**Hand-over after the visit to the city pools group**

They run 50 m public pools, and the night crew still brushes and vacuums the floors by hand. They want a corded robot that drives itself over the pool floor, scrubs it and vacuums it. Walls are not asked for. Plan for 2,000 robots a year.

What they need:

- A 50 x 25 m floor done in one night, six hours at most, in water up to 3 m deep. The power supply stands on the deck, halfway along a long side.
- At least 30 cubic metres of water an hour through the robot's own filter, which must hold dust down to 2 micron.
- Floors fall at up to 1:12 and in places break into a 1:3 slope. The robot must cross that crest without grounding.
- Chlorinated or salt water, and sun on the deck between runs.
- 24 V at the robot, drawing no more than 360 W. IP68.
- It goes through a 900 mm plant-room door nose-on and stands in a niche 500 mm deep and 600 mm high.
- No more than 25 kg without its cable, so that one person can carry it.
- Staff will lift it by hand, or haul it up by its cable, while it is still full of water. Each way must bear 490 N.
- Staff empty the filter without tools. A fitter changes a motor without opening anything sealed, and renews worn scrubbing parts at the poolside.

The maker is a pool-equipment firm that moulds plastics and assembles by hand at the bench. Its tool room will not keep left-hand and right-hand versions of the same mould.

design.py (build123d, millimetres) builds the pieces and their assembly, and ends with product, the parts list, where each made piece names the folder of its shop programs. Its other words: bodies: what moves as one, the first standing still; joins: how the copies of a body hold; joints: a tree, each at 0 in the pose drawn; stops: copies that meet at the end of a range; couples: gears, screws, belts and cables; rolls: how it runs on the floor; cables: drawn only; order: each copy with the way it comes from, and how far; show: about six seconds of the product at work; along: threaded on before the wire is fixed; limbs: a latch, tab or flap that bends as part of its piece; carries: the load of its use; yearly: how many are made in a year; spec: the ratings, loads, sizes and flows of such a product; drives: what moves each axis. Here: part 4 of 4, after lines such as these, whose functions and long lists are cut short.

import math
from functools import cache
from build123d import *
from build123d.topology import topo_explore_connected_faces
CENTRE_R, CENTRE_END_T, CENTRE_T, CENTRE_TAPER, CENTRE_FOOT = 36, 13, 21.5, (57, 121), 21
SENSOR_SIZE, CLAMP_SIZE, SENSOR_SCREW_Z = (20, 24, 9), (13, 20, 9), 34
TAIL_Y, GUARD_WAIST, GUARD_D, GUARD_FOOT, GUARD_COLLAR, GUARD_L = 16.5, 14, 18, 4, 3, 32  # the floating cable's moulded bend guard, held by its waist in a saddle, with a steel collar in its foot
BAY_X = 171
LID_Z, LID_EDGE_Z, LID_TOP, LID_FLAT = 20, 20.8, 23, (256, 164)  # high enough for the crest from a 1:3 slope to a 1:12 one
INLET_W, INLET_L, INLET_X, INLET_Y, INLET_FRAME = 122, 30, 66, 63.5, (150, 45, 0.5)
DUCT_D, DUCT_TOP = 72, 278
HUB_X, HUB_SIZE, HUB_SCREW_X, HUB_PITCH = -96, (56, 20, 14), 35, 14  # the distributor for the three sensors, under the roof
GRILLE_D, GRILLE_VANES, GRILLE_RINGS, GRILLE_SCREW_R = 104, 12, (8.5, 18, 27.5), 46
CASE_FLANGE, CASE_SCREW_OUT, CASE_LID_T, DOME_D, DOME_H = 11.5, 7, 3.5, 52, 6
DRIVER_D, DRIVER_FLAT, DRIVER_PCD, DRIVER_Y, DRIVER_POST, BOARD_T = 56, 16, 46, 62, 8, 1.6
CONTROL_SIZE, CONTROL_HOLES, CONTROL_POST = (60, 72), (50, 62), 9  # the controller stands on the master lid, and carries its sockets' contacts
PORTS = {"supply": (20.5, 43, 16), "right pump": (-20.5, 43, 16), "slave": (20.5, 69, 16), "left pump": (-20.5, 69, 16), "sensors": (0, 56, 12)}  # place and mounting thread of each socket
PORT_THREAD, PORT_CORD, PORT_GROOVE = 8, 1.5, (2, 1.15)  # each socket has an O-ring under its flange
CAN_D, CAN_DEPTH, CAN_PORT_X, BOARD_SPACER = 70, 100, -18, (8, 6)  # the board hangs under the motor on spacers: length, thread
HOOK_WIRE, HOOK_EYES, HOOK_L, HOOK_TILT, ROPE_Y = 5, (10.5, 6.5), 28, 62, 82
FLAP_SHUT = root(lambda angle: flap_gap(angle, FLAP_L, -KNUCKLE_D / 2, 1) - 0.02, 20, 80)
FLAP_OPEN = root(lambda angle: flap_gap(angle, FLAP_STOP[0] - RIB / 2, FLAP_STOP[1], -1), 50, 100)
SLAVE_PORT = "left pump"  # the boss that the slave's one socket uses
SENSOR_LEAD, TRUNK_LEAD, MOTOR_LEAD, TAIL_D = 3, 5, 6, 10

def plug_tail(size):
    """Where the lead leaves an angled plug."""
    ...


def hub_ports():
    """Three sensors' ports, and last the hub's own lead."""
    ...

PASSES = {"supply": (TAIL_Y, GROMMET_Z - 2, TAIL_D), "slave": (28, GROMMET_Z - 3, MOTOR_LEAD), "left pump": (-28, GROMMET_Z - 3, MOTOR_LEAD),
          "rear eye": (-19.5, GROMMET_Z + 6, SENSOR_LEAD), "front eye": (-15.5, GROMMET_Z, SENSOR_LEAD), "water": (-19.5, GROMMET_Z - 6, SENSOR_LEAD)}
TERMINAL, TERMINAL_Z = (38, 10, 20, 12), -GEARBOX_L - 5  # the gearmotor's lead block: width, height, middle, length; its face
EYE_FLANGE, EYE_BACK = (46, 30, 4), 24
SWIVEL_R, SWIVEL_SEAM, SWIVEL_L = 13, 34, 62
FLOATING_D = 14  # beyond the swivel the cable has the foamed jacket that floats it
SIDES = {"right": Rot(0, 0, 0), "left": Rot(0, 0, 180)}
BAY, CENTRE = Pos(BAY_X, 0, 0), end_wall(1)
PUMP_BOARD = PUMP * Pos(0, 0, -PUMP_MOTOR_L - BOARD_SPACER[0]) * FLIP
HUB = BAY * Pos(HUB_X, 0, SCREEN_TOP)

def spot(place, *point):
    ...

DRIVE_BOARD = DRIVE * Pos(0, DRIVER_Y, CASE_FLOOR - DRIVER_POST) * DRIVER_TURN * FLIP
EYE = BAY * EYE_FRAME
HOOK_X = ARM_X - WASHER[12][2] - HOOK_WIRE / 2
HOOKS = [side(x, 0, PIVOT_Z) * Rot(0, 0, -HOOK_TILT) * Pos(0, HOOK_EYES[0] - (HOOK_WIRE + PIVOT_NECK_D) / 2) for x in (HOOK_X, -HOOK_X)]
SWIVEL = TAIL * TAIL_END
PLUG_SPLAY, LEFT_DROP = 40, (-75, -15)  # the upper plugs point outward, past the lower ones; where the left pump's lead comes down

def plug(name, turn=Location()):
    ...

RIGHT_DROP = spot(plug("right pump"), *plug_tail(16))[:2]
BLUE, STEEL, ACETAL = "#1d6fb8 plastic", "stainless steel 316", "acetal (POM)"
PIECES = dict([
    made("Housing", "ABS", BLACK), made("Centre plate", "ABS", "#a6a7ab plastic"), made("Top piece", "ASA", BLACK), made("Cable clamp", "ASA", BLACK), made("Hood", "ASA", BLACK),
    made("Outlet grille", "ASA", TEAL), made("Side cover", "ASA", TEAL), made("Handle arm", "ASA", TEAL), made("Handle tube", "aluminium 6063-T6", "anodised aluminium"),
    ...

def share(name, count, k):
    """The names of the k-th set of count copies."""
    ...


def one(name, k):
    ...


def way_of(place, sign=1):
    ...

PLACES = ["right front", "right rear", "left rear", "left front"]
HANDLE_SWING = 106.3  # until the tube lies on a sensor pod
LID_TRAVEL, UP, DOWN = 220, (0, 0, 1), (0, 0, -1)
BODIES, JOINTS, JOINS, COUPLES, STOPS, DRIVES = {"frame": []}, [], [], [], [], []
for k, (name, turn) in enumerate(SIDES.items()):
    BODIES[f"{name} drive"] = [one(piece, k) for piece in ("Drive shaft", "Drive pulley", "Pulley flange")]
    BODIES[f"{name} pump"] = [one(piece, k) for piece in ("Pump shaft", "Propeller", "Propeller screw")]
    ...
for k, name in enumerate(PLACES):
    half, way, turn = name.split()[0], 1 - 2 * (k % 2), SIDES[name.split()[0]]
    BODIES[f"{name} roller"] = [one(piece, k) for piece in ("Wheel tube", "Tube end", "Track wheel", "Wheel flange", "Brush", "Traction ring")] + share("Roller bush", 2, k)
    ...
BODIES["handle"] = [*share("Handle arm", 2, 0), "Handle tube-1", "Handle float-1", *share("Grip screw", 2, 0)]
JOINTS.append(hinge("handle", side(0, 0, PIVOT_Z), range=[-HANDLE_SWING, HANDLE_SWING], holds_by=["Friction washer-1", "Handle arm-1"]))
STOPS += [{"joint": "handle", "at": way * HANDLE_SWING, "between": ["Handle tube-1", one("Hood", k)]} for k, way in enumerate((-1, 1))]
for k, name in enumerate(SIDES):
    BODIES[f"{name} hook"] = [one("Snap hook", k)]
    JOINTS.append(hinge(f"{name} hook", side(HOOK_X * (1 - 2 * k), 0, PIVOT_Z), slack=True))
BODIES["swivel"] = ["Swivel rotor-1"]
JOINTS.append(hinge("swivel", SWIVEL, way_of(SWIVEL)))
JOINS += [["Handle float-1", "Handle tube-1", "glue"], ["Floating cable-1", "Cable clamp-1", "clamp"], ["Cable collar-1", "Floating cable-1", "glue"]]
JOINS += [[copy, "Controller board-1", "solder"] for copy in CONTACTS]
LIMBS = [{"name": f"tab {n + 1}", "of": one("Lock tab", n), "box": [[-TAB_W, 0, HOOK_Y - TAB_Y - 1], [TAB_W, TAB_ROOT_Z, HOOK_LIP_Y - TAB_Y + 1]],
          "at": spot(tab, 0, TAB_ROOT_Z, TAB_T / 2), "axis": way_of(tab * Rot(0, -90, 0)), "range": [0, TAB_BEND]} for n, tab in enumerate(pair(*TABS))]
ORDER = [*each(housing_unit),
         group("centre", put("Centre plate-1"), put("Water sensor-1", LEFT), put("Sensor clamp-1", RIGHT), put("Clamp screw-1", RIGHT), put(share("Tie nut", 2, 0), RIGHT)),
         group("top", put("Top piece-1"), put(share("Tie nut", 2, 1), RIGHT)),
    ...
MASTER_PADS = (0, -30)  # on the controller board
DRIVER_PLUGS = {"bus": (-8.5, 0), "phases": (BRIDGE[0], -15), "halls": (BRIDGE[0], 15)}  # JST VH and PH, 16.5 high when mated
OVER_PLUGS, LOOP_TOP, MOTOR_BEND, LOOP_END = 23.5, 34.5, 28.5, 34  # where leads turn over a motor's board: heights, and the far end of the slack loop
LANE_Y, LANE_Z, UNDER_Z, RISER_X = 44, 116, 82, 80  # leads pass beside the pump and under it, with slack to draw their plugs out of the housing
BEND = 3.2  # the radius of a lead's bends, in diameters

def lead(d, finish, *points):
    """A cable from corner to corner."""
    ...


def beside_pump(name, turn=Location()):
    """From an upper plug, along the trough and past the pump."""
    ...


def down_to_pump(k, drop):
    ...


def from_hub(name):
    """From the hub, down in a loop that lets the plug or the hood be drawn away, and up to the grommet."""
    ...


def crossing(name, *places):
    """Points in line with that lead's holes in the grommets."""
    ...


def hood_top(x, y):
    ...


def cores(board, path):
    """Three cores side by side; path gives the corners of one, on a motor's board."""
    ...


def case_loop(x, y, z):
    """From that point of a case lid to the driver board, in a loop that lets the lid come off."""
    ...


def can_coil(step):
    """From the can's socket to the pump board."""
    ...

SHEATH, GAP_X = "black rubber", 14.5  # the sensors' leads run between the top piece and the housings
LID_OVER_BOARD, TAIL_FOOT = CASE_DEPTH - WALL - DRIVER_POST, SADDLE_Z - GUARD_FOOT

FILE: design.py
SUPPLY_Z, HUB_LEAD = TAIL_FOOT - BEND * TAIL_D, spot(HUB, *hub_ports()[3], -HUB_SIZE[2])
SUPPLY_END, TRUNK_END = (spot(plug(name), *plug_tail(PORTS[name][2])) for name in ("supply", "sensors"))
TO_EYE = [(GAP_X + 1, 90, 182), (36, 116, 170), *(spot(EYE, 0, 0, -EYE_BACK - z) for z in (24, 0))]
CABLES = [
    # the floating cable goes on unbroken from its bend guard to its plug
    lead(TAIL_D, BLUE, SUPPLY_END, (*SUPPLY_END[:2], UNDER_Z), (RISER_X, SUPPLY_END[1], UNDER_Z), (RISER_X, TAIL_Y, SUPPLY_Z), (0, TAIL_Y, SUPPLY_Z), (0, TAIL_Y, TAIL_FOOT)),
    lead(MOTOR_LEAD, SHEATH, *beside_pump("slave"), *crossing("slave", 44, -44), *beside_pump(SLAVE_PORT, SIDES["left"])[::-1]),
    lead(MOTOR_LEAD, SHEATH, *beside_pump("left pump"), *crossing("left pump", 44, -52), *down_to_pump(1, LEFT_DROP)),
    lead(MOTOR_LEAD, SHEATH, spot(plug("right pump"), *plug_tail(16)), *down_to_pump(0, RIGHT_DROP)),
    lead(TRUNK_LEAD, SHEATH, TRUNK_END, *((x, y, UNDER_Z + 6) for x, y in (TRUNK_END[:2], (BAY_X, -24), (BAY_X - 44, -24), HUB_LEAD[:2])), HUB_LEAD),
    lead(SENSOR_LEAD, SHEATH, *from_hub("front eye"), *crossing("front eye", 10), (GAP_X, 20, 190), *TO_EYE),
    lead(SENSOR_LEAD, SHEATH, *from_hub("rear eye"), *crossing("rear eye", -GAP_X), (-GAP_X, -50, PASSES["rear eye"][1]), *(spot(SIDES["left"], *point) for point in TO_EYE)),
    lead(SENSOR_LEAD, SHEATH, *from_hub("water"), *crossing("water", -GAP_X), (-GAP_X, -4, 160), (1 - GAP_X, 0, 78), (-6, 0, 58), (-6, 0, CENTRE_FOOT + SENSOR_SIZE[1])),
    *cores(DRIVE_BOARD, case_loop(*MASTER_PADS[::-1], LID_OVER_BOARD - CONTROL_POST - BOARD_T)),
    *cores(SIDES["left"] * DRIVE_BOARD, case_loop(PORTS[SLAVE_PORT][1] - DRIVER_Y, PORTS[SLAVE_PORT][0], LID_OVER_BOARD + CASE_LID_T - PORT_THREAD)),
]
for turn in SIDES.values():
    CABLES += cores(turn * PUMP_BOARD, can_coil)
    for name, d in (("phases", 3.2), ("halls", 2.5)):
        x, y = DRIVER_PLUGS[name]
        for board, to, end in ((PUMP_BOARD, -DRIVER_FLAT - 5, -BOARD_SPACER[0]), (DRIVE_BOARD, TERMINAL[2] + 2 - DRIVER_Y, -TERMINAL_Z - DRIVER_POST)):
            CABLES.append(lead(d, SHEATH, *(spot(turn * board, a, y, z) for a, z in ((x, BOARD_T), (x, MOTOR_BEND), (to, MOTOR_BEND), (to, end)))))
ROPE = [spot(HOOKS[0], 0, HOOK_L + HOOK_EYES[1] + HOOK_WIRE / 2, 0), (HOOK_X + 1, ROPE_Y - 4, 270), *((x, ROPE_Y, hood_top(x, ROPE_Y) + 4.5) for x in (300, 240, 110, 45))]
CABLES.append(lead(4, "#d8d8d0 fabric", *ROPE, *((-x, y, z) for x, y, z in ROPE[::-1])))  # the rope that draws it to the pool's edge; its knots in the hooks' eyes are left off

CABLES[-1]["through"][0][0], CABLES[-1]["through"][-1][0] = "right hook", "left hook"
CABLES.append({"d": FLOATING_D, "finish": BLUE, "through": [["swivel", spot(SWIVEL, 0, 0, SWIVEL_L + z), way_of(SWIVEL)] for z in (-8, 50)]})  # the floating cable goes on to the poolside supply

FLAPS_OPEN = {f"{name} flap": round(FLAP_OPEN - FLAP_SHUT - 1) for name in PLACES}

product = {
    "name": "Double-width commercial pool cleaning robot", "yearly": 2000,
    "pieces": PIECES, "bodies": BODIES, "joins": JOINS, "joints": JOINTS, "stops": STOPS, "couples": COUPLES, "limbs": LIMBS, "drives": DRIVES, "cables": CABLES, "order": ORDER,
    "rolls": {"along": [0, 1, 0], "wheels": [[f"{name} roller", one("Traction ring", k)] for k, name in enumerate(PLACES)], "driven_by": "right front roller"},
    "carries": [{"on": share("Bottom lid", 2, 0), "newtons": 280}],  # two full bags and the water over them, as it leaves the pool
    "show": [{"move": {"right pump": 720, "left pump": 720, **FLAPS_OPEN}, "seconds": 1},
             {"move": {"right drive": -720, "left drive": -720, "right pump": 2880, "left pump": 2880}, "seconds": 2, "steady": True},
             {"move": {"right drive": 0, "left drive": 0, "right pump": 5040, "left pump": 5040}, "seconds": 2, "steady": True},
             {"move": {**dict.fromkeys(FLAPS_OPEN, 0), "handle": HANDLE_SWING - 2}, "seconds": 1},
             {"move": {"handle": 0}, "seconds": 1}],
    "spec": {"size": [810, 419, 485], "grams": 21000,
             "volts": 24, "watts": 360, "ip": 68,
             "loads": [{"on": copy, "newtons": 490, "way": UP} for copy in ("Handle tube-1", "Floating cable-1")],  # lifted out with full bags while it still drains, or hauled up by its cable
             "flows": [{"of": "water", "bar": 0.1, "in": spot(turn * BAY, INLET_X, INLET_Y, LID_TOP), "out": spot(turn * BAY, GRILLE_RINGS[1] + 4, 5, DUCT_TOP - 3), "open": FLAPS_OPEN} for turn in SIDES.values()]},
}
